**Kick-off: portable folding music stand**

School bands, students and orchestra players carry their own stand to rehearsals, and sit or stand behind it. We want a folding music stand for them, at 60,000 a year.

What it has to do:
- Hold two A4 pages side by side (420 x 297 mm), or a book up to 20 mm thick, with a total load of 2 kg. Tall pages mustn't flop over backwards.
- Set the edge on which the music rests anywhere from 700 to 1,150 mm above the floor.
- Set the slope from 10 to 75 degrees back from upright. If it goes in steps, none may exceed 15 degrees.
- Stay where it is set and stand by itself under full load, at every height and slope.
- Pack to no more than 650 x 160 x 120 mm, and weigh no more than 1.6 kg.
- Take up no more than an 800 mm circle on a crowded stage.

One person sets it up and packs it without tools, and nothing is taken off to do so. Players range from children to impatient adults: every hand control must hold when tightened to 0.5 N m, and take 1.5 N m without damage.

It lives in band rooms, car boots and school cupboards, with an occasional outdoor concert. It mustn't rust in that use, nor slide on or mark a wooden floor.

We have presses, tube and sheet cutting, welding, machining, plastics moulding, coating and an assembly line. Our usual suppliers cover castings, extrusions, wire parts, rubber, turned parts and standard fasteners.

Please come back with a layout, the sums behind it, a way to make and assemble it, and a plain verdict on each target above.

---

**What the stand has to resist**

- The music weighs 20 N. With the desk laid flat, its centre is 95 mm from the tilt axis: 1.9 N m.
- The stand weighs about 14 N, so 34 N reaches the floor.
- The column can't be bent harder than the moment that tips the stand. The tipping edge is 186 mm from the column: 34 N x 0.186 m = 6.3 N m.
- At 0.5 to 1.5 N m, an M6 screw presses with 420 to 1,250 N and an M5 bolt with 500 to 1,500 N (torque / 0.2 d).

**Design decisions**

1. **Three tubes, because two don't pack.** To reach 1,150 mm with 50 mm of overlap, two tubes need about 550 mm each. With collar, tilt joint, folded desk and feet, that packs to about 725 mm, over the limit. I take three steel tubes (S355): 18 x 0.8, 15 x 0.8 and 12 x 0.9 mm, 405, 450 and 304 mm long. They travel 343 + 216 = 559 mm. The weakest section is the top tube at its 4 mm guide holes, with a modulus of about 45 mm³: even the full 6.3 N m would give only 140 MPa.

2. **Braced legs, so that no pivot carries bending.** Near tipping, two feet carry 17 N each, 348 mm out from the leg pivots. Unbraced legs would put 5.9 N m into each pivot. A brace whose line passes 88 mm below the pivot turns this into a pull of 17 x 348 / 88 = 67 N. Three 15 x 0.9 mm legs hang from a sliding runner, and 2 mm steel braces are riveted directly to the side of the lower tube, so no lower hub is needed. A nylon saddle washer seats each brace on the round tube. The runner stops on a dimple where the braces lie within 2 degrees of level and the legs are widest. Its clamp carries the weight, since the load pushes the runner up the tube.

3. **A pad between screw and tube.** A bare 6 mm screw end would press on a 0.8 mm wall with at least 44 MPa at full torque. A hollowed pad, 11.5 x 14 mm on the two larger tubes, brings that to about 8 MPa. Two lands opposite cradle the tube. Pad and lands together grip with 2.4 x friction x screw force: at 0.5 N m and a friction of 0.15, 150 N against 34 N. The same clamp serves runner and both collars. Nut and pad snap in, so they stay if the screw is taken out.

4. **Guides that are also the stops.** Two thin nylon half-shells lie round the foot of each inner tube, with pips in holes in its wall. The outer tube shuts them in. At full height they meet the collar with 50 mm of tube still in tube. Downward, the middle tube lands on a soft end cap.

5. **A desk that folds as a linkage.** A solid desk of 464 x 236 mm in 1 mm steel weighs 0.86 kg without any ledge, over half the budget, and is too wide to pack unless it folds as well. I use a 2 mm spine, two 1 mm ledges and 1.5 mm strips, all riveted. On each side, spine, top bar, side bar and ledge form a rhombus with 220 mm sides. A jointed diagonal of two links ties the spine's top to the ledge's end. The music keeps it taut, so it needs no latch. With all 20 N on one ledge's end the tie carries 28 N, or 4 MPa through its 7 mm² eye. Two arms swing up behind tall pages. Small cranks carry the strips over rivet heads.

6. **Teeth in the tilt joint.** Smooth discs of 9 mm friction radius hold only 500 N x 0.15 x 9 mm = 0.7 N m at light torque, against 1.9 N m. I use a toothed cone in a toothed ring, with 36 teeth for steps of 10 degrees. The load tries to part them with about 220 N, friction ignored, which 500 N of clamp covers. A spring separates them when the wing nut is undone about one and a half turns.

**Making 60,000 a year**

- *Spine, ledges, cranked strips, braces:* mild steel, progressive dies. Each has one thickness, and bends have an inside radius of one thickness.
- *Flat strips:* compound dies.
- *Tubes and legs:* sawn from stock tube and drilled in jigs.
- *Runner, collars, pads, lug, swivel, wings:* injection moulded PA6-GF30, with draft and with pockets open along the pull. The wings are moulded round their screws and nut.
- *Saddles and shells:* PA6. *Cone ring:* acetal. *Feet and end cap:* TPE.
- *Finish:* ledges and long bars brushed along their edges, then 60 micron black powder on tubes, legs and pressed steel pieces before assembly, so that pivots stay free. Guides and sockets have room for it.
- *Bought:* semi-tubular rivets, M6 screws and thin nuts, M5 carriage bolt, flange nut and washer, 3 mm spring pin. The spring is coiled from 0.8 mm wire.

**Putting it together**

1. Push the lower tube through the runner, press out the dimple, and snap in pad and nut.
2. Rivet on legs, saddles and braces before the thumb screw is in the way. Fit feet and end cap.
3. Slide each collar on its inner tube. Pin the lug to the top tube while this is still loose. Add pads, nuts and shells.
4. Push the middle tube into the lower one and press its collar home; then the top tube likewise. Start the thumb screws.
5. Rivet the desk in a jig, back layer first, with a limited clinch so that the joints turn with some drag. Press in the cone ring.
6. Stack spring, desk, bolt, washer and wing nut on the lug.

**Verdict on the brief**

| Target | Verdict |
|---|---|
| Two A4 pages, 20 mm book | Met: ledges span 464 mm, with 25 mm of flat shelf, and the raised arms reach above the pages' top edge |
| Music edge 700 to 1,150 mm | Met at every slope asked for: the lowest edge is at most 673 mm (at 83 degrees), the highest at least 1,157 mm (at 3 degrees); 620 to 1,180 mm at 33 degrees |
| Slope 10 to 75 degrees, steps up to 15 | Met: locks at 3, 13, 23 degrees and so on to 83, and past flat only for packing |
| Stands under 2 kg | Met on a level floor: the music's centre stays within 95 mm of the column, the edge is at 186 mm |
| Stays where set | Column and tilt joint: met by the sums above; grip to be tested on coated tubes. Desk near flat: not shown, see the weak spots |
| Packed 650 x 160 x 120 mm | Met: about 635 x 130 x 80 mm |
| 1.6 kg | Estimated at 1.45 kg, to be weighed |
| 800 mm circle | Met: about 775 mm over the feet |
| No tools, nothing taken off | Met |
| Holds at 0.5 N m | Met by the sums for centred music; to be tested, also with all the load on one side |
| Takes 1.5 N m | To be tested, with little to spare: I estimate that the skin of a 0.7 mm tube would reach yield at about 1.3 N m, so the lower and middle tubes have 0.8 mm walls, good for 1.3 x (0.8 / 0.7)² = 1.7 N m. The pads reach their strength at 1.6 N m. The thicker walls leave only 0.5 mm for the shells, and a moulding trial must show that they fill |
| Rust; grip and marks on floors | Rust: not met yet. Rivets, tilt bolt and washer are only blackened, the spring is bare and the pin oiled, which won't keep rust off outdoors: the first three must be zinc plated, the other two stainless. Coating, grip and marks: to be tested |

**Weak spots, and what must change**

- A light push tips the loaded stand. At full height and 33 degrees, 34 N x 0.168 m / 1.30 m = 4.4 N is enough, and less with a flatter desk. With legs 50 mm shorter and a full height 110 mm greater it would be only 34 N x 0.147 m / 1.41 m = 3.5 N, so the legs take up most of the circle and of the packed length, and the column rises no higher than the music needs. A push test with the desk at 83 degrees must show whether that is safe among children; if not, it takes weight low down. The 1.6 kg leaves about 150 g for that; any more must be asked of the buyer.
- Nothing holds the desk once the wing nut is loose, so one hand stays on it. The tilt has no stop at level, because the desk packs through that swing. A catch must stop it just past 83 degrees, before it drops the music, and yield only to a press for packing; lug and swivel need room for it, and a trial must show that it holds when the loaded desk falls on it.
- With the top tube right down and the desk upright, the spine's foot meets the upper thumb screw if that points forward. The tube has to be turned aside.
- Near flat, the music bends the desk's strips across their thickness. With 10 N on each side, 98 mm out from the pivots, ledge, link and top bar together carry 1 N m, and a top bar's eye yields at about 0.4 N m. How they share it must be worked out, also with all 20 N on one side; a strip that would yield must be made thicker.
- The dimple is pressed after coating and may crack the powder. The runner could go on from the tube's top end, so dimpling the bare tube remains open.
- Pads and shells also fit upside down; the work instruction says that their gated ends go down.
- Tubes aren't deburred, so their edges need watching as saws wear; their ends are all covered. Hands fold the ledges and long bars, whose edges grow sharper as dies wear, so these are brushed before coating: one more operation, which must be ready for the first batch.

**A stand that tips and a desk that drops**

The model that follows has no catch in its tilt joint yet. The catch, the push test, the desk's bending and the finishes against rust hold up its release.

design.py (build123d, millimetres) builds the pieces and their assembly, and ends with product, the parts list, where each made piece names the folder of its shop programs. Part 1 of 2:

FILE: design.py
"""Folding tripod music stand: braced tripod, three-tube column, toothed tilt joint, riveted desk."""
from math import acos, atan2, cos, degrees, hypot, radians, sin, sqrt, tan

from build123d import *


DRAFT = 0.6
COAT = 0.08  # allowed on each face for 60 microns of powder
PLAY, GUIDE_PLAY = 0.5, 0.4  # on the diameter of sockets and of guides, with room for the coat
TIGHT, RIB_TIGHT = 0.1, 0.02  # interference of the cone ring; of crush ribs on the bare tube, to which its coat adds
SNAP_PLAY = 0.3  # round a barb in its hole

# Column
LOWER_D, MIDDLE_D, TOP_D = 18, 15, 12
TUBE_WALL, OUTER_WALL = 0.9, 0.8  # of top tube and legs; of the two tubes in which shells slide
LOWER_L = 405
MIDDLE_L, TOP_L = 450, 304
LOWER_Z, MIDDLE_Z, TILT_Z = 133, 485, 1080  # feet of two tubes, and the tilt axis
SHELL_L, SHELL_GAP, SHELL_PLAY = 50, 2, 0.1  # a shell's length of tube stays in tube at full height
PIP_UPS, PIP_D, PIP_HOLE = (10, 40), 3.7, 4
DIMPLE_D, DIMPLE_H, DIMPLE_SLOPE = 5, 1, 30  # stops the runner where the legs are widest
CAP_FLANGE, CAP_PILOT, CAP_BEAD_AT, CAP_H = 1.2, 2.5, 9.3, 12
CAP_PILOT_D, CAP_NECK_D, CAP_BEAD_D, CAP_BORE = 16.8, 13.4, 15.8, 9

# Clamps, measured from the screw's axis and outward from the clamped tube
COLLAR_H, COLLAR_TOP, COLLAR_WALL, COLLAR_SOCKET = 32, 9.5, 3, 15
RIB_TURNS, RIB_CREST, RIB_LEAD, RIB_BACK = (60, 140, 220, 300), 0.2, 1.5, 4  # crush ribs of the sockets, which end short of the mouth
LAND_TURNS, LAND_W, LAND_BACK = (135, 225), 0.4, 0.08  # the seat on which a pad presses its tube; width in diameters
BARB, BARB_DOWN, BARB_HOLE = 0.6, 5, 5  # locks a collar on its tube
WINDOW_W, WINDOW_H, TONGUE_OUT = 7, 12.5, 1.45
BLOCK_W, BLOCK_OUT = 18, 12
PAD_W = {LOWER_D: 11.5, MIDDLE_D: 11.5, TOP_D: 9.5}
PAD_H, PAD_T, LIP_W, LIP_T, LIP_L = 14, 3.7, 6, 0.95, 2.8
NUT_OUT, NUT_RIB_R, NUT_CATCH = 4.2, 0.8, 0.25  # two ribs hold each nut, and their beads snap under it
WING_L, WING_T, WING_H, WING_DOME = 28, 13, 13.5, 19
WING_CORE_AT, WING_CORE_D = 9.5, 3.6
HUB_D, HUB_H = 11.6, 2
NUT_HUB_D, NUT_HUB_H = 15, 8
SCREW_OUT = 11  # thread that stands out of the wing
RUNNER_TURN, LOWER_TURN, UPPER_TURN = -150, -150, -115  # where the three screws point

# Tripod
LEG_D, LEG_L, LEG_TAIL, LEG_SLOPE = 15, 420, 6.5, 31.5
ARCH_SLOPE, LEG_SHUT = 26, 89.5  # slopes of the hood's mouth and of the folded leg
LEG_TURNS = (-90, 30, 150)
PIVOT_R, LEG_MID = 25, 177  # leg pivot from the column, brace rivet from the pivot
FOOT_L, FOOT_NECK, FOOT_D, FOOT_SOLE, FOOT_CROWN, FOOT_EDGE = 23, 19.5, 24, 2, 2.5, 1
FOOT_BORE = 14.55  # stretched over the leg
HOOD_R, HOOD_W, HOOD_LIP, HOOD_ROOF, HOOD_BACK, BAY_R = 36, 22, 3, 10.3, 13.4, 22
RUNNER_UP, RUNNER_DOWN, RUNNER_CROWN, BEAD_D, BEAD_H = 14.5, 10, 3.2, 23, 1.5
FLUTES, FLUTE_AT, FLUTE_PITCH, FLUTE_R, FLUTE_DEPTH = 5, 20, 3, 1.5, 0.3  # across the top of each hood
BRACE_W, BRACE_T, BRACE_END = 10, 2, 6
SADDLE_D, SADDLE_T = 9, 3
BAY_CORE_R, BAY_CORE_L, BAY_CORE_W, PAD_CORE_W = 12.8, 9, 3.2, 8

# Desk: x across, y up the spine from the ledge pivots, z forward from the spine's face
TILT = 33
BAR_L, PIVOT_X = 220, 7.5  # side of each rhombus, pivots from the middle
STRIP_W, STRIP_T, EYE_D = 6.5, 1.5, 8
ARM_L, ARM_TURN = 155, 49
LINK_TAIL = 5.8  # the upper links' tails butt when the knees are just past straight
LINK_RISE, SIDE_RISE, CRANK, CRANK_AT = 2.5, 4, 30, 6  # cranks clear the rivet heads
SPINE_W, SPINE_T, SPINE_FOOT, SHOULDER = 26, 2, 7, 9
SPINE_CRANK, SPINE_CRANK_AT = 75, 13
LEDGE_T, LEDGE_TOP, LEDGE_DROP, LEDGE_END, LEDGE_GAP = 1, 5, 12.5, 4.5, 0.6
SHELF, LEDGE_DEPTH, LIP_RISE, LIP_CRANK, LIP_FALL, LEDGE_CORNER = 27, 40, 2.2, 45, 2, 2
LYRE_ARM = [(0, -2), (7, -2), (7, 3), (17, 3), (8.2, 21), (16, 26), (8.5, 25.6), (6, 24), (0, 24)]
LYRE_ARM_R = (1.2, 1.2, 5.5, 3, 1, 3, 2)  # the horn's tip is rounded for the punch
LYRE_WINDOW, LYRE_WINDOW_R = [(1.2, 5.6), (13, 5.6), (4.8, 21.4), (1.2, 21.4)], (3.5, 3.8, 2, 1.5)
PEGS, PEG_PITCH, PEG_D = 3, 4.2, 2.2

# Tilt joint; the axis is placed from the ledge pivots and the spine's face
AXIS_UP, AXIS_BACK, SWIVEL_PITCH = 42, 20, 25
SWIVEL_D, SWIVEL_T, SWIVEL_BASE, SWIVEL_BASE_T = 27, 8.5, 35, 3
SWIVEL_FLOOR, DRAW = 4.2, 0.5  # the cone can draw so much further into the ring as its teeth wear
TEETH, TOOTH, CONE_R, CONE_TIP_R, CONE_H = 36, 0.6, 9.5, 6.8, 4
RING_D, RING_FLOOR, KEY_W, KEY_H, KEYS = 22, 1.2, 2, 0.9, 4
SPRING_D, SPRING_WIRE, SPRING_L, SPRING_FREE = 8.4, 0.8, 11, 16
LUG_D, LUG_BACK, LUG_WALL = 26, 7, 2.5
NECK_D, SOCKET_TOP, SOCKET_STEP = 20, 14.5, 23
SOCKET_D, SOCKET_FOOT, PIN_DOWN = 18, 38, 29
CORE_W, CORE_RIB, CORE_FLOOR = 9, 1.6, 1.5  # coring of swivel and lug
RELEASE = 1.2  # axial travel that frees the teeth

# Standard parts
SCREW_D, SCREW_L, SCREW_HOLE, HEX_AF, HEX_H, NUT_H = 6, 20, 6.6, 10, 4, 3  # ISO 4017 and ISO 4035, M6
BOLT_D, BOLT_L, BOLT_THREAD, BOLT_HOLE, BOLT_HEAD, BOLT_DOME, NECK = 5, 30, 16, 5.5, 13, 3, 3.5  # DIN 603, M5
TILT_NUT_AF, TILT_NUT_H, FLANGE_D, FLANGE_T = 8, 5, 11.8, 1  # DIN 6923, M5
WASHER_D, WASHER_BORE, WASHER_T = 15, 5.3, 1  # ISO 7093, M5
PIN_D, PIN_L, PIN_WALL = 3, 18, 0.6  # ISO 8752
DESK_RIVET, DESK_HOLE, LEG_RIVET, LEG_HOLE = 3, 3.3, 4, 4.3
RIVET_HEADS = {3: (5.5, 0.9, 4.5), 4: (7, 1.2, 6)}  # shank: head, its height, rolled end

# Worked out
SLOPE = radians(LEG_SLOPE)
FOOT_AT = LEG_L - LEG_TAIL + FOOT_SOLE  # rim of the foot, from the leg's pivot
RUNNER_Z = FOOT_AT * sin(SLOPE) + FOOT_D / 2 * cos(SLOPE) - 0.4 * FOOT_EDGE
MID_R, MID_Z = PIVOT_R + LEG_MID * cos(SLOPE), RUNNER_Z - LEG_MID * sin(SLOPE)
BRACE_Z = LOWER_Z + BRACE_END
BRACE_L = hypot(MID_R, BRACE_Z - MID_Z)
BRACE_SLOPE = degrees(atan2(BRACE_Z - MID_Z, MID_R))
BRACE_OUT = LOWER_D / 2 + SADDLE_T
BRACE_RISE = BRACE_OUT - LEG_D / 2
COLLAR_FOOT = COLLAR_H - COLLAR_TOP
COLLAR_SEAT = COLLAR_FOOT - COLLAR_SOCKET  # end of the outer tube, under the screw's axis
LOWER_CLAMP_Z, UPPER_CLAMP_Z = LOWER_Z + LOWER_L + COLLAR_SEAT, MIDDLE_Z + MIDDLE_L + COLLAR_SEAT
SOCKET_SEAT = SOCKET_TOP + LUG_WALL
TOP_Z = TILT_Z - SOCKET_SEAT - TOP_L
LINK_L = BAR_L / sqrt(2)
LOWER_LINK_Z = 2 * STRIP_T + LINK_RISE
LEDGE_Z = LOWER_LINK_Z + 2 * STRIP_T
LEDGE_IN = PIVOT_X - LEDGE_GAP / 2  # inner end, from the pivot
SWIVEL_X = -SPINE_W / 2
RING_X = SWIVEL_X + SWIVEL_FLOOR
CONE_X = RING_X + RING_FLOOR + CONE_H  # mouth of the ring
LUG_FACE = CONE_X + DRAW
SWIVEL_HOLES = [(0, AXIS_UP + s * SWIVEL_PITCH / 2) for s in (-1, 1)]
SPINE_HOLES = [(s * PIVOT_X, y) for s in (-1, 1) for y in (0, BAR_L)] + SWIVEL_HOLES
HOOD_TURNS = [turn - RUNNER_TURN for turn in LEG_TURNS]  # from the runner's screw
DIMPLE_UP = RUNNER_Z - RUNNER_DOWN - DIMPLE_D / 2 - LOWER_Z
SHELL_TURNS = (90, 270)
PIP_HOLES = [(turn, z, PIP_HOLE) for turn in SHELL_TURNS for z in PIP_UPS]
LOWER_HOLES = [(turn - 90, BRACE_END, LEG_HOLE) for turn in LEG_TURNS] + [(LOWER_TURN + 180, LOWER_L - BARB_DOWN, BARB_HOLE)]
MIDDLE_HOLES = PIP_HOLES + [(UPPER_TURN + 180, MIDDLE_L - BARB_DOWN, BARB_HOLE)]
TOP_HOLES = PIP_HOLES + [(turn, TOP_L + SOCKET_SEAT - PIN_DOWN, PIN_D) for turn in (0, 180)]
LEG_HOLES = [(turn, z, LEG_HOLE) for turn in (90, 270) for z in (LEG_TAIL, LEG_TAIL + LEG_MID)]
UP, DOWN = (Align.CENTER, Align.CENTER, Align.MIN), (Align.CENTER, Align.CENTER, Align.MAX)


# ---------------------------------------------------------------- pressed steel
def crank_points(start, rise, angle, t):
    """Corners of the middle line of a crank whose first bend begins at start."""
    corner = start + 1.5 * t * tan(radians(angle / 2))
    return [(corner, 0), (corner + rise / tan(radians(angle)), rise)]


def strip_line(length, rise, t):
    return [(-LINK_TAIL - EYE_D, 0), *crank_points(CRANK_AT, rise, CRANK, t), (length + EYE_D, rise)]


def spine_line():
    """Down the spine, and forward."""
    return [(-2 * BAR_L, 0), *crank_points(-SPINE_CRANK_AT, LEDGE_Z, SPINE_CRANK, SPINE_T), (2 * SPINE_FOOT, LEDGE_Z)]


def ledge_line():
    """Back flange, shelf, step and lip, in y and z."""
    shelf = LEDGE_T / 2 - LEDGE_DROP
    step = [(shelf + y, z) for z, y in crank_points(SHELF, LIP_RISE, LIP_CRANK, LEDGE_T)]
    return [(LEDGE_TOP, LEDGE_T / 2), (shelf, LEDGE_T / 2), *step, (shelf + LIP_RISE - LIP_FALL, LEDGE_DEPTH)]


def sheet_section(line, t):
    """Sheet along a middle line; the inside radius of each bend is one thickness."""
    with BuildSketch() as section:
        with BuildLine():
            FilletPolyline(*line, radius=1.5 * t)
        trace(line_width=t)
    return section.sketch


def strip_outline(length, width=STRIP_W, hole=DESK_HOLE, eyes=2, tail=0):
    ends = [(0, 0), (length, 0)][:eyes]
    with BuildSketch() as outline:
        SlotCenterPoint(((length - tail) / 2, 0), (length, 0), width)
        if width < EYE_D:
            with Locations(*ends):
                Circle(EYE_D / 2)
            fillet([v for v in outline.vertices() for x, _ in ends if abs(v.X - x) < EYE_D / 2 and abs(v.Y) > 1], 3)
        with Locations(*ends):
            Circle(hole / 2, mode=Mode.SUBTRACT)
    return outline.sketch


def strip(length, rise=0, t=STRIP_T, **shape):
    """A strip from the hole at the origin along x, cranked up by rise."""
    with BuildPart() as piece:
        extrude(strip_outline(length, **shape), rise + t)
        if rise:
            with BuildSketch(Plane.XZ.shift_origin((0, 0, t / 2))):
                add(sheet_section(strip_line(length, rise, t), t))
            extrude(amount=EYE_D, both=True, mode=Mode.INTERSECT)
    return piece.part


def make_top_bar():
    return strip(BAR_L)


def make_side_bar():
    return strip(BAR_L, SIDE_RISE)


def make_upper_link():
    return strip(LINK_L, LINK_RISE, tail=LINK_TAIL)


def make_lower_link():
    return strip(LINK_L)


def make_sheet_arm():
    return strip(ARM_L, eyes=1)


def make_brace():
    """The origin is the hole at the leg."""
    return strip(BRACE_L, BRACE_RISE, BRACE_T, width=BRACE_W, hole=LEG_HOLE)


def lyre():
    """The ornament, standing on the spine's shoulders."""
    with BuildSketch() as ornament:
        with BuildLine():
            arm = FilletPolyline(*LYRE_ARM, radius=LYRE_ARM_R)
            Line(arm @ 1, arm @ 0)
        make_face()
        with BuildLine():
            FilletPolyline(*LYRE_WINDOW, radius=LYRE_WINDOW_R, close=True)
        make_face(mode=Mode.SUBTRACT)
        mirror(about=Plane.YZ)
        with Locations(LYRE_ARM[-1]), GridLocations(PEG_PITCH, 0, PEGS, 1):
            Circle(PEG_D / 2)
    return ornament.sketch


def spine_outline(stretch=0):
    """stretch: what the crank adds to the blank."""
    with BuildSketch() as outline:
        with Locations((0, -SPINE_FOOT - stretch)):
            Rectangle(SPINE_W, SPINE_FOOT + stretch + BAR_L + SHOULDER, align=(Align.CENTER, Align.MIN))
        fillet(outline.vertices(), 4)
        with Locations((0, BAR_L + SHOULDER)):
            add(lyre())
        with Locations(*[(x, y or -stretch) for x, y in SPINE_HOLES]):
            Circle(DESK_HOLE / 2, mode=Mode.SUBTRACT)
    return outline.sketch


def make_spine():
    with BuildPart() as spine:
        with BuildSketch(Plane((0, 0, -SPINE_T / 2), x_dir=(0, -1, 0), z_dir=(-1, 0, 0))):
            add(sheet_section(spine_line(), SPINE_T))
        extrude(amount=SPINE_W, both=True)
        extrude(spine_outline(), LEDGE_Z, both=True, mode=Mode.INTERSECT)
    return spine.part


def make_right_ledge():
    with BuildPart() as ledge:
        with BuildSketch(Plane.YZ.offset(-LEDGE_IN)):
            add(sheet_section(ledge_line(), LEDGE_T))
        extrude(amount=LEDGE_IN + BAR_L + LEDGE_END)
        inner, outer = ledge.edges().filter_by(Axis.Z).group_by(Axis.Y)[-1].sort_by(Axis.X)
        fillet(inner, LEDGE_TOP)  # rolls past the other ledge
        fillet([outer, *ledge.faces().sort_by(Axis.Z)[-1].edges().sort_by(SortBy.LENGTH)[:2]], LEDGE_CORNER)
        with Locations((0, 0), (BAR_L, 0)):
            Hole(DESK_HOLE / 2)
    return ledge.part


def make_left_ledge():
    return mirror(make_right_ledge(), Plane.YZ)


# ---------------------------------------------------------------- tubes
def radial(turn, z):
    """A plane through the column's axis, facing the way of turn."""
    return Plane(origin=(0, 0, z), z_dir=(cos(radians(turn)), sin(radians(turn)), 0))


def tube(d, wall, length, holes):
    """holes: turn, height and size of each hole through one wall."""
    with BuildPart() as piece:
        with BuildSketch():
            Circle(d / 2)
            Circle(d / 2 - wall, mode=Mode.SUBTRACT)
        extrude(amount=length)
        for turn, z, hole_d in holes:
            with Locations(radial(turn, z)):
                Cylinder(hole_d / 2, d, align=UP, mode=Mode.SUBTRACT)
    return piece.part


def make_lower_tube():
    """The dimple is pressed out from inside, behind the column, once the runner is on."""
    with BuildPart() as piece:
        add(tube(LOWER_D, OUTER_WALL, LOWER_L, LOWER_HOLES))
        for sunk, mode in ((0, Mode.ADD), (OUTER_WALL, Mode.SUBTRACT)):
            with BuildSketch(radial(RUNNER_TURN + 180, DIMPLE_UP).offset(LOWER_D / 2 + DIMPLE_H - sunk)):
                Circle(DIMPLE_D / 2 - (DIMPLE_H + sunk) * tan(radians(DIMPLE_SLOPE)))
            extrude(amount=-1.5 * DIMPLE_H, taper=-DIMPLE_SLOPE, mode=mode)
    return piece.part


def make_middle_tube():
    return tube(MIDDLE_D, OUTER_WALL, MIDDLE_L, MIDDLE_HOLES)


def make_top_tube():
    return tube(TOP_D, TUBE_WALL, TOP_L, TOP_HOLES)


def make_leg():
    return tube(LEG_D, TUBE_WALL, LEG_L, LEG_HOLES)


# ---------------------------------------------------------------- mouldings of the column
def shell(inner, outer):
    """Two of them fill the gap round an inner tube's foot: they guide it and stop under the collar. Their pips lie in its wall."""
    with BuildPart() as piece:
        with BuildSketch():
            Circle(outer / 2 - OUTER_WALL - SHELL_PLAY)
            Circle(inner / 2 + COAT, mode=Mode.SUBTRACT)
            split(bisect_by=Plane.YZ.offset(SHELL_GAP / 2))
        extrude(amount=SHELL_L)
        with Locations(*[radial(0, z).offset(inner / 2 - OUTER_WALL) for z in PIP_UPS]):
            Cylinder(PIP_D / 2, OUTER_WALL + 2 * COAT, align=UP)
    return piece.part


def make_middle_shell():
    return shell(MIDDLE_D, LOWER_D)


def make_top_shell():
    return shell(TOP_D, MIDDLE_D)


def cap_bore():
    with BuildPart() as room:
        with BuildSketch(Plane.XY.offset(CAP_FLANGE)):
            Circle(CAP_BORE / 2)
        extrude(amount=3 * CAP_H, taper=-1)
    return room.part


def make_end_cap():
    """Closes the lower tube. Its soft bead is pushed past the three rivets, lies on them and cushions the middle tube."""
    rim, pilot, neck, bead = LOWER_D / 2, CAP_PILOT_D / 2, CAP_NECK_D / 2, CAP_BEAD_D / 2
    with BuildPart() as cap:
        with BuildSketch(Plane.XZ) as profile:
            Polygon((0, -CAP_FLANGE), (rim, -CAP_FLANGE), (rim, 0), (pilot, 0), (pilot, CAP_PILOT - 1), (neck, CAP_PILOT + 1),
                    (neck, CAP_BEAD_AT), (bead, CAP_BEAD_AT), (bead, CAP_H - 1.5), (MIDDLE_D / 2, CAP_H), (0, CAP_H), align=None)
            fillet(profile.vertices().group_by(Axis.Y)[0].sort_by(Axis.X)[-1], 0.8)
        revolve(axis=Axis.Z)
        add(cap_bore(), mode=Mode.SUBTRACT)
    return cap.part


def crush_rib(length):
    """A V whose narrow crest, on the z axis, yields before the socket's wall does; its lower end is a ramp."""
    with BuildPart() as rib:
        for out, z in ((0, 0), (0, -length), (PLAY, -length - RIB_LEAD)):
            with BuildSketch(Plane.XY.offset(z)), Locations((out, 0)):
                Trapezoid(RIB_CREST + 2 * PLAY, PLAY, 45, rotation=90, align=(Align.CENTER, Align.MAX))
        loft(ruled=True)
    return rib.part


def socket(d, depth, turns=RIB_TURNS):
    """Room under z = 0 for a tube's end, which only the straight crush ribs touch."""
    with BuildPart() as room:
        with BuildSketch():
            Circle((d + PLAY) / 2)
        extrude(amount=-depth, taper=-DRAFT)
        with Locations(*[Rot(0, 0, turn) * Pos((d - RIB_TIGHT) / 2, 0) for turn in turns]):
            add(crush_rib(depth - RIB_BACK), mode=Mode.SUBTRACT)
        with Locations((0, 0, -depth)):
            Cone(d / 2 + PLAY + 0.1, d / 2 - RIB_TIGHT, RIB_LEAD, align=UP)
    return room.part


def lands(d):
    return [Rot(0, 0, turn) * Pos(d / 2, 0) for turn in LAND_TURNS]


def guide(d, waist=0):
    """Bore for a sliding tube, narrowest at waist. Two lands cradle the tube against the pad, so that it isn't pressed oval."""
    with BuildPart() as room:
        with BuildSketch(Plane.XY.offset(waist)):
            Circle((d + GUIDE_PLAY) / 2)
        extrude(amount=COLLAR_FOOT, both=True, taper=-DRAFT)
        with BuildSketch():
            with Locations(*lands(d)):
                Rectangle(d / 4, LAND_W * d)
            with Locations((-LAND_BACK, 0)):
                Circle(d / 2 + COAT, mode=Mode.SUBTRACT)
        extrude(amount=COLLAR_FOOT, both=True, taper=DRAFT, mode=Mode.SUBTRACT)
    return room.part


def nut_rib(top):
    """Lies on a flat of the nut; below the flat come the bead and its lead-in."""
    end, bead = -HEX_AF / 2 * tan(radians(30)), NUT_RIB_R + NUT_CATCH
    with BuildPart() as rib:
        with BuildSketch(Plane.XZ):
            Polygon((0, end - 5), (bead, end - 1), (bead, end - 0.4), (NUT_RIB_R, end), (NUT_RIB_R + (top - end) * tan(radians(DRAFT)), top), (0, top), align=None)
        revolve(axis=Axis.Z)
    return rib.part


def clamp_room(d, depth):
    """Pockets for pad and nut, open downward, and the screw's hole; d is the clamped tube."""
    roof = PAD_H / 2 + 0.2
    with BuildPart() as room:
        with BuildSketch(Plane.XY.offset(roof)):
            Rectangle(d / 2 + NUT_OUT, PAD_W[d] + 0.3, align=(Align.MIN, Align.CENTER))
            with Locations((d / 2 + NUT_OUT + NUT_H, 0)):
                RectangleRounded(NUT_H + 1, HEX_AF + 0.4, 0.6, align=(Align.MAX, Align.CENTER))
        extrude(amount=-roof - depth, taper=-DRAFT)
        with Locations((d / 2 + NUT_OUT + NUT_H / 2, 0)), GridLocations(0, HEX_AF + 2 * NUT_RIB_R, 1, 2):
            add(nut_rib(roof), mode=Mode.SUBTRACT)
        with Locations(Plane.YZ):
            Cylinder(SCREW_HOLE / 2, d + BLOCK_OUT, align=UP)
    return room.part

def window(d):
    """Opening in the back of a collar's socket that leaves the barb on a thin, upright tongue."""
    face, width = Plane.YZ.offset(BARB + 0.1 - d / 2), BARB_HOLE - 2 * SNAP_PLAY
    with BuildPart() as room:
        with BuildSketch(face), Locations((0, -COLLAR_SEAT)):
            Rectangle(WINDOW_W, WINDOW_H, align=(Align.CENTER, Align.MAX))
        extrude(amount=-2 * d)
        with BuildSketch(face):
            SlotCenterPoint((0, -COLLAR_FOOT), (0, -COLLAR_SEAT - BARB_DOWN), width)
        extrude(amount=-BARB - 0.1 - TONGUE_OUT, mode=Mode.SUBTRACT)
    return room.part

def collar(inner, outer):
    """The origin is at the height of the screw. The guide is narrowest at its foot, where it stops the shells."""
    hole = -COLLAR_SEAT - BARB_DOWN
    with BuildPart() as piece:
        with BuildSketch(Plane.XY.offset(-COLLAR_FOOT)) as plan:
            Circle(outer / 2 + COLLAR_WALL + 0.3)
            Rectangle(inner / 2 + BLOCK_OUT + 0.3, BLOCK_W, align=(Align.MIN, Align.CENTER))
            fillet(plan.vertices().filter_by(lambda v: v.X > 1), 1.5)
        extrude(amount=COLLAR_H, taper=DRAFT)
        fillet(piece.faces().sort_by(Axis.Z)[-1].edges(), 0.8)
        with Locations((0, 0, -COLLAR_SEAT)):
            add(socket(outer, COLLAR_SOCKET), mode=Mode.SUBTRACT)
        add(guide(inner, -COLLAR_SEAT), mode=Mode.SUBTRACT)
        add(clamp_room(inner, COLLAR_FOOT), mode=Mode.SUBTRACT)
        with BuildSketch(Plane.XZ), Locations((-outer / 2, hole)):  # barb, with its lead-in
            Polygon((-1, -4.4), (BARB, 1.4), (BARB, BARB_HOLE / 2), (-1, BARB_HOLE / 2), align=None)
        extrude(amount=BARB_HOLE / 2, both=True)
        add(window(outer), mode=Mode.SUBTRACT)
    return piece.part


def make_lower_collar():
    return collar(MIDDLE_D, LOWER_D)


def make_upper_collar():
    return collar(TOP_D, MIDDLE_D)


def pad_wrap(d):
    """How far a pad reaches round its tube."""
    return d / 2 - sqrt((d / 2) ** 2 - (PAD_W[d] / 2 - 0.6) ** 2)


def pad(d):
    """z runs outward from the tube; two lips hang it on the trapped nut, so that it stays when the screw is taken out."""
    with BuildPart() as piece:
        with BuildSketch(Plane.XY.offset(PAD_T)):
            Rectangle(PAD_W[d], PAD_H)
        extrude(amount=-pad_wrap(d) - PAD_T, taper=DRAFT)
        with Locations((0, 0, -d / 2 - COAT)):  # hollow to fit the coated tube
            Cylinder(d / 2 + COAT, PAD_H, rotation=(90, 0, 0), mode=Mode.SUBTRACT)
        with Locations((0, 0, PAD_T)), GridLocations(0, PAD_H - LIP_T - 0.2, 1, 2):
            Box(LIP_W, LIP_T, LIP_L, align=UP)
    return piece.part


def make_runner_pad():
    return pad(LOWER_D)


def make_lower_pad():
    return pad(MIDDLE_D)


def make_upper_pad():
    return pad(TOP_D)


def wing(hub_d, hub_h):
    """A lens-shaped grip on a round hub, cored from behind."""
    with BuildPart() as piece:
        with BuildSketch(Plane.XY.offset(hub_h)) as lens:
            with BuildLine():
                SagittaArc((-WING_L / 2 - 1, 0), (WING_L / 2 + 1, 0), -WING_T / 2)
                SagittaArc((WING_L / 2 + 1, 0), (-WING_L / 2 - 1, 0), -WING_T / 2)
            make_face()
            fillet(lens.vertices(), 2)
        extrude(amount=WING_H, taper=DRAFT)
        with Locations((0, 0, hub_h + WING_H - WING_DOME - 0.1)):
            Cylinder(WING_DOME, 2 * WING_T, rotation=(90, 0, 0), mode=Mode.INTERSECT)
        fillet(piece.faces().sort_by(Axis.Z)[-1].edges(), 1)
        with BuildSketch(Plane.XY.offset(hub_h)):
            Circle(hub_d / 2)
        extrude(amount=-hub_h, taper=1)
        with BuildSketch(Plane.XY.offset(hub_h)):
            with PolarLocations(WING_CORE_AT, 2):
                Circle(WING_CORE_D / 2)
        extrude(amount=WING_H / 2 + 1, taper=1.5, mode=Mode.SUBTRACT)
    return piece.part


def make_screw_wing():
    with BuildPart() as piece:
        add(wing(HUB_D, HUB_H))
        with Locations((0, 0, SCREW_L - SCREW_OUT)):
            add(make_clamp_screw(), mode=Mode.SUBTRACT)
    return piece.part


def make_nut_wing():
    """The nut's flange is buried in the hub, and its hexagon bears on the washer."""
    with BuildPart() as piece:
        add(wing(NUT_HUB_D, NUT_HUB_H))
        add(make_tilt_nut(), mode=Mode.SUBTRACT)
        Cylinder(BOLT_D / 2, TILT_NUT_H, align=UP, mode=Mode.SUBTRACT)
        with BuildSketch(Plane.XY.offset(TILT_NUT_H)):
            Circle(BOLT_HOLE / 2)
        extrude(amount=NUT_HUB_H + WING_H, taper=-DRAFT, mode=Mode.SUBTRACT)
    return piece.part


# ---------------------------------------------------------------- mouldings of the tripod
def runner_plan():
    with BuildSketch() as plan:
        with PolarLocations(HOOD_R / 2, 3, HOOD_TURNS[0]):
            Rectangle(HOOD_R, HOOD_W)
        fillet(plan.vertices().sort_by_distance((0, 0))[:3], BAY_R)
        fillet(plan.vertices().sort_by_distance((0, 0))[-6:], 2)
    return plan.sketch


def leg_room():
    """The channel in one hood, with its arched mouth."""
    half = (LEG_D + PLAY) / 2
    with BuildPart() as room:
        with BuildSketch(Plane.XY.offset(HOOD_ROOF)):
            with Locations((HOOD_BACK, 0)):
                Rectangle(HOOD_R - HOOD_LIP - HOOD_BACK, 2 * half + 0.1, align=(Align.MIN, Align.CENTER))
        extrude(amount=-HOOD_ROOF - RUNNER_DOWN, taper=-DRAFT)
        with BuildSketch(Plane((PIVOT_R, 0, 0), x_dir=(0, 1, 0), z_dir=(1, 0, -tan(radians(ARCH_SLOPE))))):
            with Locations((0, -PLAY / 2)):
                Circle(half)
                Trapezoid(2 * half + 0.4, LEG_D, 90 - degrees(0.2 / LEG_D), align=(Align.CENTER, Align.MAX))
        extrude(amount=HOOD_W)
    return room.part


def runner_moulding():
    """The origin is at the height of the leg pivots and the screw."""
    with BuildPart() as runner:
        extrude(runner_plan(), RUNNER_UP, taper=DRAFT)
        with BuildSketch(Plane.XZ):
            with BuildLine():
                crown = TangentArc((0, RUNNER_UP), (HOOD_R + 3, RUNNER_UP - RUNNER_CROWN), tangent=(1, 0))
                Polyline(crown @ 1, (HOOD_R + 3, 0), (0, 0), crown @ 0)
            make_face()
        revolve(axis=Axis.Z, mode=Mode.INTERSECT)
        fillet(runner.faces().sort_by(Axis.Z)[-1].edges(), 1.5)
        with BuildSketch(Plane.XZ), Locations((0, FLUTE_R - FLUTE_DEPTH)):
            with Locations(*[crown @ ((FLUTE_AT + i * FLUTE_PITCH) / crown.length) for i in range(FLUTES)]):
                Circle(FLUTE_R)
        revolve(axis=Axis.Z, mode=Mode.SUBTRACT)
        extrude(runner_plan(), -RUNNER_DOWN, taper=DRAFT)
        for turn in HOOD_TURNS:  # cheeks, round about the pivots
            with BuildSketch(Plane.XZ.rotated((0, 0, turn))):
                with Locations((PIVOT_R, 0)):
                    Rectangle(HOOD_W, RUNNER_DOWN, align=(Align.MIN, Align.MAX))
                    Circle(RUNNER_DOWN, mode=Mode.SUBTRACT)
            extrude(amount=HOOD_W, both=True, mode=Mode.SUBTRACT)
        with BuildSketch() as block:
            Rectangle(LOWER_D / 2 + BLOCK_OUT, BLOCK_W, align=(Align.MIN, Align.CENTER))
            fillet(block.vertices(), 1)
        extrude(amount=COLLAR_TOP, taper=DRAFT)
        extrude(block.sketch, -RUNNER_DOWN, taper=DRAFT)
        Cylinder(BEAD_D / 2, RUNNER_UP + BEAD_H, align=UP)
        fillet(runner.edges().sort_by(Axis.Z)[-1], 1)
        add(guide(LOWER_D), mode=Mode.SUBTRACT)
        with PolarLocations(0, 3, HOOD_TURNS[0]):
            add(leg_room(), mode=Mode.SUBTRACT)
        add(clamp_room(LOWER_D, RUNNER_DOWN), mode=Mode.SUBTRACT)
        with BuildSketch(Plane.XY.offset(-RUNNER_DOWN)):
            with PolarLocations(BAY_CORE_R, 2, 120, 240):
                SlotOverall(BAY_CORE_L, BAY_CORE_W, rotation=90)
            Rectangle(HOOD_BACK + 0.5, PAD_CORE_W, align=(Align.MIN, Align.CENTER))
        extrude(amount=RUNNER_DOWN + HOOD_ROOF + 1, taper=DRAFT, mode=Mode.SUBTRACT)
    return runner.part


def pivot_planes():
    """The cheek of each hood on which a rivet's head lies."""
    return [Plane(Rot(0, 0, turn) * Pos(PIVOT_R, HOOD_W / 2) * Rot(-90, 0, 0)) for turn in HOOD_TURNS]


def make_runner():
    with BuildPart() as runner:
        add(runner_moulding())
        with Locations(*pivot_planes()):
            Hole(LEG_HOLE / 2, HOOD_W + 1)
    return runner.part


def make_foot():
    """The origin is the middle of the rim; the leg comes from -z."""
    with BuildPart() as foot:
        with BuildSketch(Plane.XZ) as profile:
            with BuildLine():
                crown = TangentArc((0, FOOT_CROWN), (FOOT_D / 2, 0), tangent=(1, 0))
                bore = FOOT_BORE / 2
                Polyline(crown @ 1, (FOOT_NECK / 2, -FOOT_L), (bore, -FOOT_L), (bore, -FOOT_SOLE), (0, -FOOT_SOLE), crown @ 0)
            make_face()
            fillet(profile.vertices().sort_by(Axis.X)[-1], FOOT_EDGE)
        revolve(axis=Axis.Z)
    return foot.part


def make_saddle():
    """Seats a brace on the round tube; the brace lies on z = 0."""
    with BuildPart() as saddle:
        with BuildSketch():
            Circle(SADDLE_D / 2)
        extrude(amount=-2 * SADDLE_T, taper=1)
        with Locations((0, 0, -BRACE_OUT)):
            Cylinder(LOWER_D / 2, 2 * SADDLE_D, rotation=(90, 0, 0), mode=Mode.SUBTRACT)
        Hole(LEG_HOLE / 2)
    return saddle.part


# ---------------------------------------------------------------- tilt joint, each piece built with z along the bolt
def toothed_cone(phase=0, lift=0):
    """From its foot at z = 0 to its tip below, both moved up the same cone by lift."""
    star = [(CONE_R - TOOTH * (i % 2), radians(phase + 180 * i / TEETH)) for i in range(2 * TEETH)]
    with BuildPart() as cone:
        for z in (lift, lift - CONE_H):
            size = 1 + z / CONE_H * (1 - CONE_TIP_R / CONE_R)
            with BuildSketch(Plane.XY.offset(z)):
                Polygon(*[(size * r * cos(a), size * r * sin(a)) for r, a in star], align=None)
        loft(ruled=True)
    return cone.part


def ring_outline(play=0):
    with BuildSketch() as outline:
        Circle(RING_D / 2 + play)
        with PolarLocations(RING_D / 2, KEYS, 180 / KEYS):
            Rectangle(2 * (KEY_H + play), KEY_W + 2 * play)
    return outline.sketch


def make_cone_ring():
    """The origin is in the mouth. Rim and keys are pressed into the swivel, which backs them against the cone."""
    with BuildPart() as ring:
        extrude(ring_outline(), -CONE_H - RING_FLOOR)
        add(toothed_cone(TILT), mode=Mode.SUBTRACT)
        Hole(BOLT_HOLE / 2)
    return ring.part


def make_swivel():
    """y runs up the spine, and the spine lies toward -x; the bolt's head bears on z = 0."""
    seat = SPINE_T - AXIS_BACK
    with BuildPart() as swivel:
        with BuildSketch(Plane.XY.offset(SWIVEL_T)) as cheek:
            Circle(SWIVEL_D / 2)
            foot = (seat + SWIVEL_BASE_T, SWIVEL_BASE / 2)
            touch = atan2(foot[1], foot[0]) - acos(SWIVEL_D / 2 / hypot(*foot))
            side = [(seat, foot[1]), foot, (SWIVEL_D / 2 * cos(touch), SWIVEL_D / 2 * sin(touch))]
            Polygon(*[(x, -y) for x, y in side], *side[::-1], align=None)
        extrude(amount=-SWIVEL_T, taper=DRAFT)
        with BuildSketch(Plane.XY.offset(SWIVEL_T)):
            with Locations((seat, 0)):
                Rectangle(SWIVEL_BASE_T, SWIVEL_BASE, align=(Align.MIN, Align.CENTER))
        extrude(amount=SPINE_W - 3 - SWIVEL_T, taper=DRAFT)
        with BuildSketch(Plane.XY.offset(SWIVEL_T)):
            add(ring_outline(-TIGHT / 2))
        extrude(amount=SWIVEL_FLOOR - SWIVEL_T, mode=Mode.SUBTRACT)
        with BuildSketch():
            Rectangle(BOLT_HOLE, BOLT_HOLE)  # keys the square neck of DIN 603
        extrude(amount=SWIVEL_FLOOR, taper=-DRAFT, mode=Mode.SUBTRACT)
        with BuildSketch(Plane.XY.offset(SWIVEL_T)):
            with Locations((seat + SWIVEL_BASE_T, 0)):
                Rectangle(CORE_W, SWIVEL_D - 1, align=(Align.MIN, Align.CENTER))
            Circle(RING_D / 2 + 2.2, mode=Mode.SUBTRACT)
        extrude(amount=LUG_WALL - SWIVEL_T, taper=1, mode=Mode.SUBTRACT)
        with Locations(*[Plane.YZ.shift_origin((0, y - AXIS_UP, -SWIVEL_X)).offset(seat) for _, y in SWIVEL_HOLES]):
            Cylinder(DESK_HOLE / 2, 2 * SWIVEL_BASE_T, align=UP, mode=Mode.SUBTRACT)
    return swivel.part


def lug_socket():
    """The cross pin passes through two of the ribs."""
    return Pos(0, -SOCKET_SEAT) * Rot(-90, 0, 0) * socket(TOP_D, SOCKET_FOOT - SOCKET_SEAT, range(30, 360, 60))


def make_lug():
    """y is up, and the origin is over the tube."""
    with BuildPart() as lug:
        with Locations(Plane.XZ.offset(SOCKET_TOP)):
            Cylinder(NECK_D / 2, SOCKET_STEP - SOCKET_TOP, align=UP)
            Cylinder(SOCKET_D / 2, SOCKET_FOOT - SOCKET_TOP, align=UP)
        fillet(lug.edges().sort_by(Axis.Y)[-1], NECK_D / 4)
        with BuildSketch() as disc:
            Circle(LUG_D / 2)
            Rectangle(SOCKET_D - 2, SOCKET_SEAT + 1, align=(Align.CENTER, Align.MAX))
        extrude(amount=LUG_BACK, taper=1)
        extrude(disc.sketch, LUG_FACE, taper=1)
        with Locations((0, 0, CONE_X)):
            add(toothed_cone(lift=DRAW))
        with BuildSketch(Plane.XY.offset(CONE_X - CONE_H)):
            Circle(SPRING_D / 2 + 0.45)
        extrude(amount=SPRING_L, taper=DRAFT, mode=Mode.SUBTRACT)
        Hole(BOLT_HOLE / 2)
        with BuildSketch(Plane.XY.offset(LUG_BACK)):
            Circle(LUG_D / 2 - LUG_WALL + 0.3)
            Rectangle(SOCKET_D - 2 - 2 * LUG_WALL, SOCKET_TOP, align=(Align.CENTER, Align.MAX))
            Circle(SPRING_D / 2 + LUG_WALL + 0.3, mode=Mode.SUBTRACT)
            with PolarLocations(0, 2, 0, 180):
                Rectangle(2 * LUG_D, CORE_RIB, mode=Mode.SUBTRACT)
        extrude(amount=LUG_FACE + CORE_FLOOR - LUG_BACK, taper=1, mode=Mode.SUBTRACT)
        add(lug_socket(), mode=Mode.SUBTRACT)
        with Locations((0, -PIN_DOWN)):
            Hole(PIN_D / 2)
    return lug.part


def make_spring():
    with BuildPart() as spring:
        Cylinder(SPRING_D / 2, SPRING_L, align=UP)
        Hole(SPRING_D / 2 - SPRING_WIRE)
    return spring.part


# ---------------------------------------------------------------- bought parts
def hexagon(af, height):
    with BuildPart() as piece:
        with BuildSketch():
            RegularPolygon(af / 2, 6, major_radius=False)
        extrude(amount=height)
    return piece.part


def make_clamp_nut():
    with BuildPart() as nut:
        add(hexagon(HEX_AF, NUT_H))
        Hole(SCREW_D / 2)
    return nut.part


def make_tilt_nut():
    """The flange is on top."""
    with BuildPart() as nut:
        add(hexagon(TILT_NUT_AF, TILT_NUT_H))
        with Locations((0, 0, TILT_NUT_H - FLANGE_T)):
            Cylinder(FLANGE_D / 2, FLANGE_T, align=UP)
            Cone(TILT_NUT_AF / 2 - 0.1, FLANGE_D / 2, 0.7, align=DOWN)
        Hole(BOLT_D / 2)
    return nut.part


def make_clamp_screw():
    with BuildPart() as screw:
        add(hexagon(HEX_AF, HEX_H))
        Cylinder(SCREW_D / 2, SCREW_L, align=DOWN)
        chamfer(screw.edges().sort_by(Axis.Z)[0], 0.6)
    return screw.part


def make_washer():
    with BuildPart() as washer:
        Cylinder(WASHER_D / 2, WASHER_T, align=UP)
        Hole(WASHER_BORE / 2)
    return washer.part


def make_tilt_bolt():
    dome = (BOLT_HEAD**2 / 4 + BOLT_DOME**2) / (2 * BOLT_DOME)
    with BuildPart() as bolt:
        with Locations((0, 0, BOLT_DOME - dome)):
            Sphere(dome)
        split(bisect_by=Plane.XY)
        Box(BOLT_D, BOLT_D, NECK, align=DOWN)
        Cylinder(0.9 * BOLT_D / 2, BOLT_L - BOLT_THREAD, align=DOWN)
        with Locations((0, 0, BOLT_THREAD - BOLT_L)):
            Cylinder(BOLT_D / 2, BOLT_THREAD, align=DOWN)
        chamfer(bolt.edges().sort_by(Axis.Z)[0], 0.5)
    return bolt.part


def make_cross_pin():
    with BuildPart() as pin:
        Cylinder(PIN_D / 2, PIN_L)
        chamfer(pin.edges().filter_by(GeomType.CIRCLE), 0.3)
        Hole(PIN_D / 2 - PIN_WALL)
        Box(0.36, PIN_D, PIN_L, align=(Align.CENTER, Align.MAX, Align.CENTER), mode=Mode.SUBTRACT)
    return pin.part


def make_rivet(d, grip):
    """Semi-tubular rivet with an oval head, as set; the head bears on z = 0."""
    head, height, roll = RIVET_HEADS[d]
    with BuildPart() as rivet:
        with BuildSketch(Plane.XZ):
            with BuildLine():
                dome = TangentArc((0, height), (head / 2, height / 4), tangent=(1, 0))
                Polyline(dome @ 1, (head / 2, 0), (d / 2, 0), (d / 2, -grip), (roll / 2, -grip))
                SagittaArc((roll / 2, -grip), (0.35 * d, -grip), 0.19 * d)
                Polyline((0.35 * d, -grip), (0.35 * d, 0.1 * d - grip), (0, 0.25 * d - grip), dome @ 0)
            make_face()
        revolve(axis=Axis.Z)
    return rivet.part


if __name__ == "__main__":
    DESK = Pos(0, 0, TILT_Z) * Rot(90 - TILT, 0, 0) * Pos(0, -AXIS_UP, AXIS_BACK)
    BOLT = Pos(0, 0, TILT_Z) * Plane.YZ.location  # z along the bolt, y up
    TILTED = BOLT * Rot(0, 0, -TILT)
    SIDES = {"left": -1, "right": 1}
    LEGS = [Rot(0, 0, turn) for turn in LEG_TURNS]
    LEG_AXIS = Pos(PIVOT_R, 0, RUNNER_Z) * Rot(0, 90 + LEG_SLOPE, 0)  # z down the leg
    ACROSS = Rot(90, 0, 0)  # z toward the brace's side
    CLAMPS = {  # name: place with z along the screw from the tube's face, turn of the wing
        name: (Rot(0, 0, turn) * Pos(d / 2, 0, z) * Plane.YZ.location, wing_turn)
        for name, d, z, turn, wing_turn in (("runner", LOWER_D, RUNNER_Z, RUNNER_TURN, 0),
                                            ("lower", MIDDLE_D, LOWER_CLAMP_Z, LOWER_TURN, -45),
                                            ("upper", TOP_D, UPPER_CLAMP_Z, UPPER_TURN, -60))}
    WINGS = [place * Pos(0, 0, PAD_T + SCREW_OUT) * Rot(0, 0, turn) for place, turn in CLAMPS.values()]
    WING_NUT = BOLT * Pos(0, 0, LUG_BACK + WASHER_T) * Rot(0, 0, 85)

    ROOT, HEAD, CORNER, END, KNEE = (0, 0), (0, BAR_L), (BAR_L, BAR_L), (BAR_L, 0), (BAR_L / 2, BAR_L / 2)

    def on_desk(side, pivot, z=0, turn=0):
        return DESK * Pos(side * (PIVOT_X + pivot[0]), pivot[1], z) * Rot(0, 0, 90 + side * (turn - 90))

    def both(pivot, z, turn=0):
        return [on_desk(side, pivot, z, turn) for side in SIDES.values()]

    BORE_SEAT = sqrt((LOWER_D / 2 - OUTER_WALL) ** 2 - (RIVET_HEADS[LEG_RIVET][2] / 2) ** 2)
    RIVETS = {  # name: shank, length as ordered (grip, coats and 0.6 d to roll), grip
        "Short rivet": (DESK_RIVET, 5, 2 * STRIP_T),
        "End rivet": (DESK_RIVET, 6, 2 * STRIP_T + LEDGE_T),
        "Corner rivet": (DESK_RIVET, 6.5, 3 * STRIP_T),
        "Spine rivet": (DESK_RIVET, 7, SPINE_T + 2 * STRIP_T),
        "Hood rivet": (LEG_RIVET, 25, HOOD_W),
        "Leg rivet": (LEG_RIVET, 20, LEG_D + BRACE_T),
        "Column rivet": (LEG_RIVET, 9, BRACE_OUT + BRACE_T - BORE_SEAT)}
    rivet = {name: make_rivet(d, grip) for name, (d, _, grip) in RIVETS.items()}
    leg, foot, brace, saddle = make_leg(), make_foot(), make_brace(), make_saddle()
    clamp_nut, clamp_screw, screw_wing = make_clamp_nut(), make_clamp_screw(), make_screw_wing()
    top_bar, side_bar, sheet_arm = make_top_bar(), make_side_bar(), make_sheet_arm()
    upper_link, lower_link = make_upper_link(), make_lower_link()
    middle_shell, top_shell = make_middle_shell(), make_top_shell()

    assembly = Compound(children=[
        Pos(0, 0, LOWER_Z) * make_lower_tube(),  # Lower tube-1
        Pos(0, 0, LOWER_Z) * make_end_cap(),  # End cap-1
        Pos(0, 0, RUNNER_Z) * Rot(0, 0, RUNNER_TURN) * make_runner(),  # Runner-1
        *[turn * LEG_AXIS * Pos(0, 0, -LEG_TAIL) * leg for turn in LEGS],  # Leg
        *[turn * LEG_AXIS * Pos(0, 0, FOOT_AT) * foot for turn in LEGS],  # Foot

        *[turn * Pos(MID_R, -LEG_D / 2, MID_Z) * ACROSS * Rot(0, 0, 180 - BRACE_SLOPE) * brace for turn in LEGS],  # Brace
        *[turn * Pos(0, -BRACE_OUT, BRACE_Z) * ACROSS * saddle for turn in LEGS],  # Saddle
        *[turn * Pos(PIVOT_R, HOOD_W / 2, RUNNER_Z) * Rot(-90, 0, 0) * rivet["Hood rivet"] for turn in LEGS],  # Hood rivet
        *[turn * Pos(MID_R, -LEG_D / 2 - BRACE_T, MID_Z) * ACROSS * rivet["Leg rivet"] for turn in LEGS],  # Leg rivet
        *[turn * Pos(0, -BRACE_OUT - BRACE_T, BRACE_Z) * ACROSS * rivet["Column rivet"] for turn in LEGS],  # Column rivet

        Pos(0, 0, LOWER_CLAMP_Z) * Rot(0, 0, LOWER_TURN) * make_lower_collar(),  # Lower collar-1
        Pos(0, 0, MIDDLE_Z) * make_middle_tube(),  # Middle tube-1
        *[Pos(0, 0, MIDDLE_Z) * Rot(0, 0, turn) * middle_shell for turn in SHELL_TURNS],  # Middle shell
        Pos(0, 0, UPPER_CLAMP_Z) * Rot(0, 0, UPPER_TURN) * make_upper_collar(),  # Upper collar-1
        Pos(0, 0, TOP_Z) * make_top_tube(),  # Top tube-1
        *[Pos(0, 0, TOP_Z) * Rot(0, 0, turn) * top_shell for turn in SHELL_TURNS],  # Top shell
        CLAMPS["runner"][0] * make_runner_pad(),  # Runner pad-1
        CLAMPS["lower"][0] * make_lower_pad(),  # Lower pad-1
        CLAMPS["upper"][0] * make_upper_pad(),  # Upper pad-1
        *[place * Pos(0, 0, NUT_OUT) * Rot(0, 0, 30) * clamp_nut for place, _ in CLAMPS.values()],  # Clamp nut
        *[place * Pos(0, 0, SCREW_L - SCREW_OUT) * clamp_screw for place in WINGS],  # Clamp screw
        *[place * screw_wing for place in WINGS],  # Screw wing
        BOLT * make_lug(),  # Lug-1
        BOLT * Pos(0, -PIN_DOWN) * make_cross_pin(),  # Cross pin-1
        BOLT * Pos(0, 0, CONE_X - CONE_H) * make_spring(),  # Spring-1
        TILTED * Pos(0, 0, CONE_X) * make_cone_ring(),  # Cone ring-1
        TILTED * Pos(0, 0, SWIVEL_X) * make_swivel(),  # Swivel-1
        TILTED * Pos(0, 0, SWIVEL_X) * Rot(180, 0, 0) * make_tilt_bolt(),  # Tilt bolt-1
        BOLT * Pos(0, 0, LUG_BACK) * make_washer(),  # Washer-1
        WING_NUT * make_tilt_nut(),  # Tilt nut-1
        WING_NUT * make_nut_wing(),  # Nut wing-1
        DESK * make_spine(),  # Spine-1
        DESK * Pos(-PIVOT_X, 0, LEDGE_Z) * make_left_ledge(),  # Left ledge-1
        DESK * Pos(PIVOT_X, 0, LEDGE_Z) * make_right_ledge(),  # Right ledge-1
        *[place * top_bar for place in both(HEAD, 0)],  # Top bar
        *[place * sheet_arm for place in both(CORNER, STRIP_T, 180 + ARM_TURN)],  # Sheet arm
        *[place * side_bar for place in both(CORNER, 2 * STRIP_T, -90)],  # Side bar
        *[place * upper_link for place in both(HEAD, STRIP_T, -45)],  # Upper link
        *[place * lower_link for place in both(KNEE, LOWER_LINK_Z, -45)],  # Lower link
        *[place * rivet["Short rivet"] for place in both(ROOT, LEDGE_Z + LEDGE_T) + both(KNEE, LOWER_LINK_Z + STRIP_T)],  # Short rivet
        *[place * rivet["End rivet"] for place in both(END, LEDGE_Z + LEDGE_T)],  # End rivet
        *[place * rivet["Corner rivet"] for place in both(CORNER, 3 * STRIP_T)],  # Corner rivet
        *[place * rivet["Spine rivet"] for place in both(HEAD, 2 * STRIP_T) + [DESK * Pos(*at) for at in SWIVEL_HOLES]],  # Spine rivet
    ])

    def point(place):
        return tuple(place.position)

    def axis(place, way=1):
        return tuple(way * Plane(place).z_dir)

    def hinge(name, on, moves, place, way=1, **more):
        return {"name": name, "type": "hinge", "on": on, "moves": moves, "at": point(place), "axis": axis(place, way), **more}

    def made(material, finish, *names):
        return {name: {"folder": name.lower().replace(" ", "_"), "material": material, "finish": finish} for name in names}

    pieces = {
        **made("mild steel S235", "black paint", "Spine", "Left ledge", "Right ledge", "Top bar", "Side bar", "Sheet arm",
               "Upper link", "Lower link", "Brace"),
        **made("structural steel S355", "black paint", "Lower tube", "Middle tube", "Top tube", "Leg"),
        **made("PA6-GF30", "black plastic", "Runner", "Lower collar", "Upper collar", "Runner pad", "Lower pad", "Upper pad",
               "Screw wing", "Nut wing", "Lug", "Swivel"),
        **made("PA6", "black plastic", "Saddle", "Middle shell", "Top shell"),
        **made("acetal (POM)", "black plastic", "Cone ring"),
        **made("TPE", "black rubber", "Foot", "End cap"),
        **made("spring steel", "spring steel", "Spring"),
        **{name: {"bought": f"semi-tubular rivet {d} x {length}, oval head, steel", "material": "mild steel", "finish": "blackened steel", "set": True}
           for name, (d, length, _) in RIVETS.items()},
        "Clamp screw": {"bought": "ISO4017 M6x20"}, "Clamp nut": {"bought": "ISO4035 M6"},
        "Tilt nut": {"bought": "flange nut M5, smooth, class 8, zinc plated, DIN 6923", "material": "steel, class 8", "finish": "zinc steel", "grams": 2.1,
                     "threads": [{"male": False, "d": BOLT_D, "pitch": 0.8, "from": [0, 0, 0], "to": [0, 0, TILT_NUT_H]}]},
        "Washer": {"bought": "large washer ISO7093 M5, 15 x 1", "material": "mild steel", "finish": "blackened steel", "grams": 1.2},
        "Tilt bolt": {"bought": "carriage bolt M5 x 30, DIN 603, class 4.6", "material": "mild steel", "finish": "blackened steel", "grams": 5.6,
                      "threads": [{"male": True, "d": BOLT_D, "pitch": 0.8, "from": [0, 0, -BOLT_L], "to": [0, 0, BOLT_THREAD - BOLT_L]}]},
        "Cross pin": {"bought": "slotted spring pin ISO 8752 3 x 18, heavy duty", "material": "spring steel", "finish": "oiled spring steel",
                      "grams": 0.6, "flexible": True}}
    pieces["Lower tube"]["set"] = True

    # A pad backs off up to 0.5 with its screw, and is listed with its holder
    bodies = {
        "frame": ["Lower tube-1", "End cap-1", "Lower collar-1", "Lower pad-1", "Clamp nut-2"],
        "runner": ["Runner-1", "Runner pad-1", "Clamp nut-1", "Hood rivet-1", "Hood rivet-2", "Hood rivet-3"],
        "middle": ["Middle tube-1", "Middle shell-1", "Middle shell-2", "Upper collar-1", "Upper pad-1", "Clamp nut-3"],
        "top": ["Top tube-1", "Top shell-1", "Top shell-2", "Lug-1", "Cross pin-1", "Spring-1", "Washer-1"],
        "desk": ["Spine-1", "Swivel-1", "Cone ring-1", "Tilt bolt-1", "Short rivet-1", "Short rivet-2", *[f"Spine rivet-{i}" for i in (1, 2, 3, 4)]],
        "wing nut": ["Tilt nut-1", "Nut wing-1"]}
    # Crush ribs centre collars and lug on their tubes; barbs lock the collars, and the cross pin holds the lug. The shells are shut in between two tubes
    joins = [["Lower collar-1", "Lower tube-1", "press"], ["Upper collar-1", "Middle tube-1", "press"],
             ["Lower collar-1", "Lower tube-1", "snap"], ["Upper collar-1", "Middle tube-1", "snap"],
             ["Cone ring-1", "Swivel-1", "press"], ["End cap-1", "Lower tube-1", "press"],
             ["Cross pin-1", "Lug-1", "press"], ["Cross pin-1", "Top tube-1", "press"], ["Nut wing-1", "Tilt nut-1", "overmould"],
             ["Spine rivet-3", "Swivel-1", "stake"], ["Spine rivet-4", "Swivel-1", "stake"]]

    LOOSE, NUT_LOOSE, FOLDED = 360, 540, 45  # turns of a thumb screw and of the wing nut; swing of an upper link
    LOCKED = {"middle.turn": 0, "top.turn": 0, "tilt.turn": 0}  # clamped while the desk is folded
    SHUT_R, SHUT_DROP = PIVOT_R + LEG_MID * cos(radians(LEG_SHUT)), LEG_MID * sin(radians(LEG_SHUT))
    RUNNER_RANGE = [0, BRACE_Z + sqrt(BRACE_L**2 - SHUT_R**2) + SHUT_DROP - RUNNER_Z]
    MIDDLE_RANGE = [LOWER_Z + CAP_H - MIDDLE_Z, LOWER_Z + LOWER_L - SHELL_L - MIDDLE_Z]
    TOP_RANGE = [UPPER_CLAMP_Z + COLLAR_TOP + SOCKET_FOOT - TILT_Z, MIDDLE_Z + MIDDLE_L - SHELL_L - TOP_Z]
    TILT_RANGE = [-TILT, 180 - TILT]  # from upright over the top to hanging, as it is packed
    column = {"at": [0, 0, 0], "axis": [0, 0, 1]}
    joints = [
        {"name": "runner", "type": "slide", **column, "on": "frame", "moves": "runner", "range": RUNNER_RANGE, "lifted": True,
         "after": {"runner screw": LOOSE}, "holds_by": ["Runner pad-1", "Lower tube-1"]},
        {"name": "middle", "type": "turn-slide", **column, "on": "frame", "moves": "middle", "range": {"slide": MIDDLE_RANGE, "turn": [-180, 180]},
         "after": {"lower screw": LOOSE}, "holds_by": ["Lower pad-1", "Middle tube-1"]},
        {"name": "top", "type": "turn-slide", **column, "on": "middle", "moves": "top", "range": {"slide": TOP_RANGE, "turn": [-180, 180]},
         "after": {"upper screw": LOOSE}, "holds_by": ["Upper pad-1", "Top tube-1"]},
        {**hinge("tilt", "top", "desk", BOLT, -1), "type": "turn-slide", "range": {"slide": [0, RELEASE], "turn": TILT_RANGE},
         "after": {"wing nut": NUT_LOOSE, "tilt.slide": RELEASE}, "holds_by": ["Cone ring-1", "Lug-1"]},
        {**hinge("wing nut", "desk", "wing nut", WING_NUT), "type": "screw", "pitch": 0.8, "range": [0, 12 * 360], "comes_out": True}]
    stops = [{"joint": "runner", "at": RUNNER_RANGE[0], "between": ["Runner-1", "Lower tube-1"]},
             {"joint": "middle.slide", "at": MIDDLE_RANGE[0], "between": ["Middle tube-1", "End cap-1"]},
             {"joint": "middle.slide", "at": MIDDLE_RANGE[1], "between": ["Middle shell-1", "Lower collar-1"]},
             {"joint": "top.slide", "at": TOP_RANGE[0], "between": ["Lug-1", "Upper collar-1"]},
             {"joint": "top.slide", "at": TOP_RANGE[1], "between": ["Top shell-1", "Upper collar-1"]},
             *[{"joint": "tilt.turn", "at": end, "between": ["Swivel-1", "Lug-1"]} for end in TILT_RANGE]]
    loops = []

    HOLDERS = ("Runner-1", "Lower collar-1", "Upper collar-1")
    for i, (name, on, holder, place) in enumerate(zip(CLAMPS, ("runner", "frame", "middle"), HOLDERS, WINGS), 1):
        bodies[f"{name} screw"] = [f"Clamp screw-{i}", f"Screw wing-{i}"]
        joins += [[f"Screw wing-{i}", f"Clamp screw-{i}", "overmould"], [f"Clamp nut-{i}", holder, "snap"]]
        joints.append({**hinge(f"{name} screw", on, f"{name} screw", place), "type": "screw", "pitch": 1, "range": [0, 7 * 360], "comes_out": True})
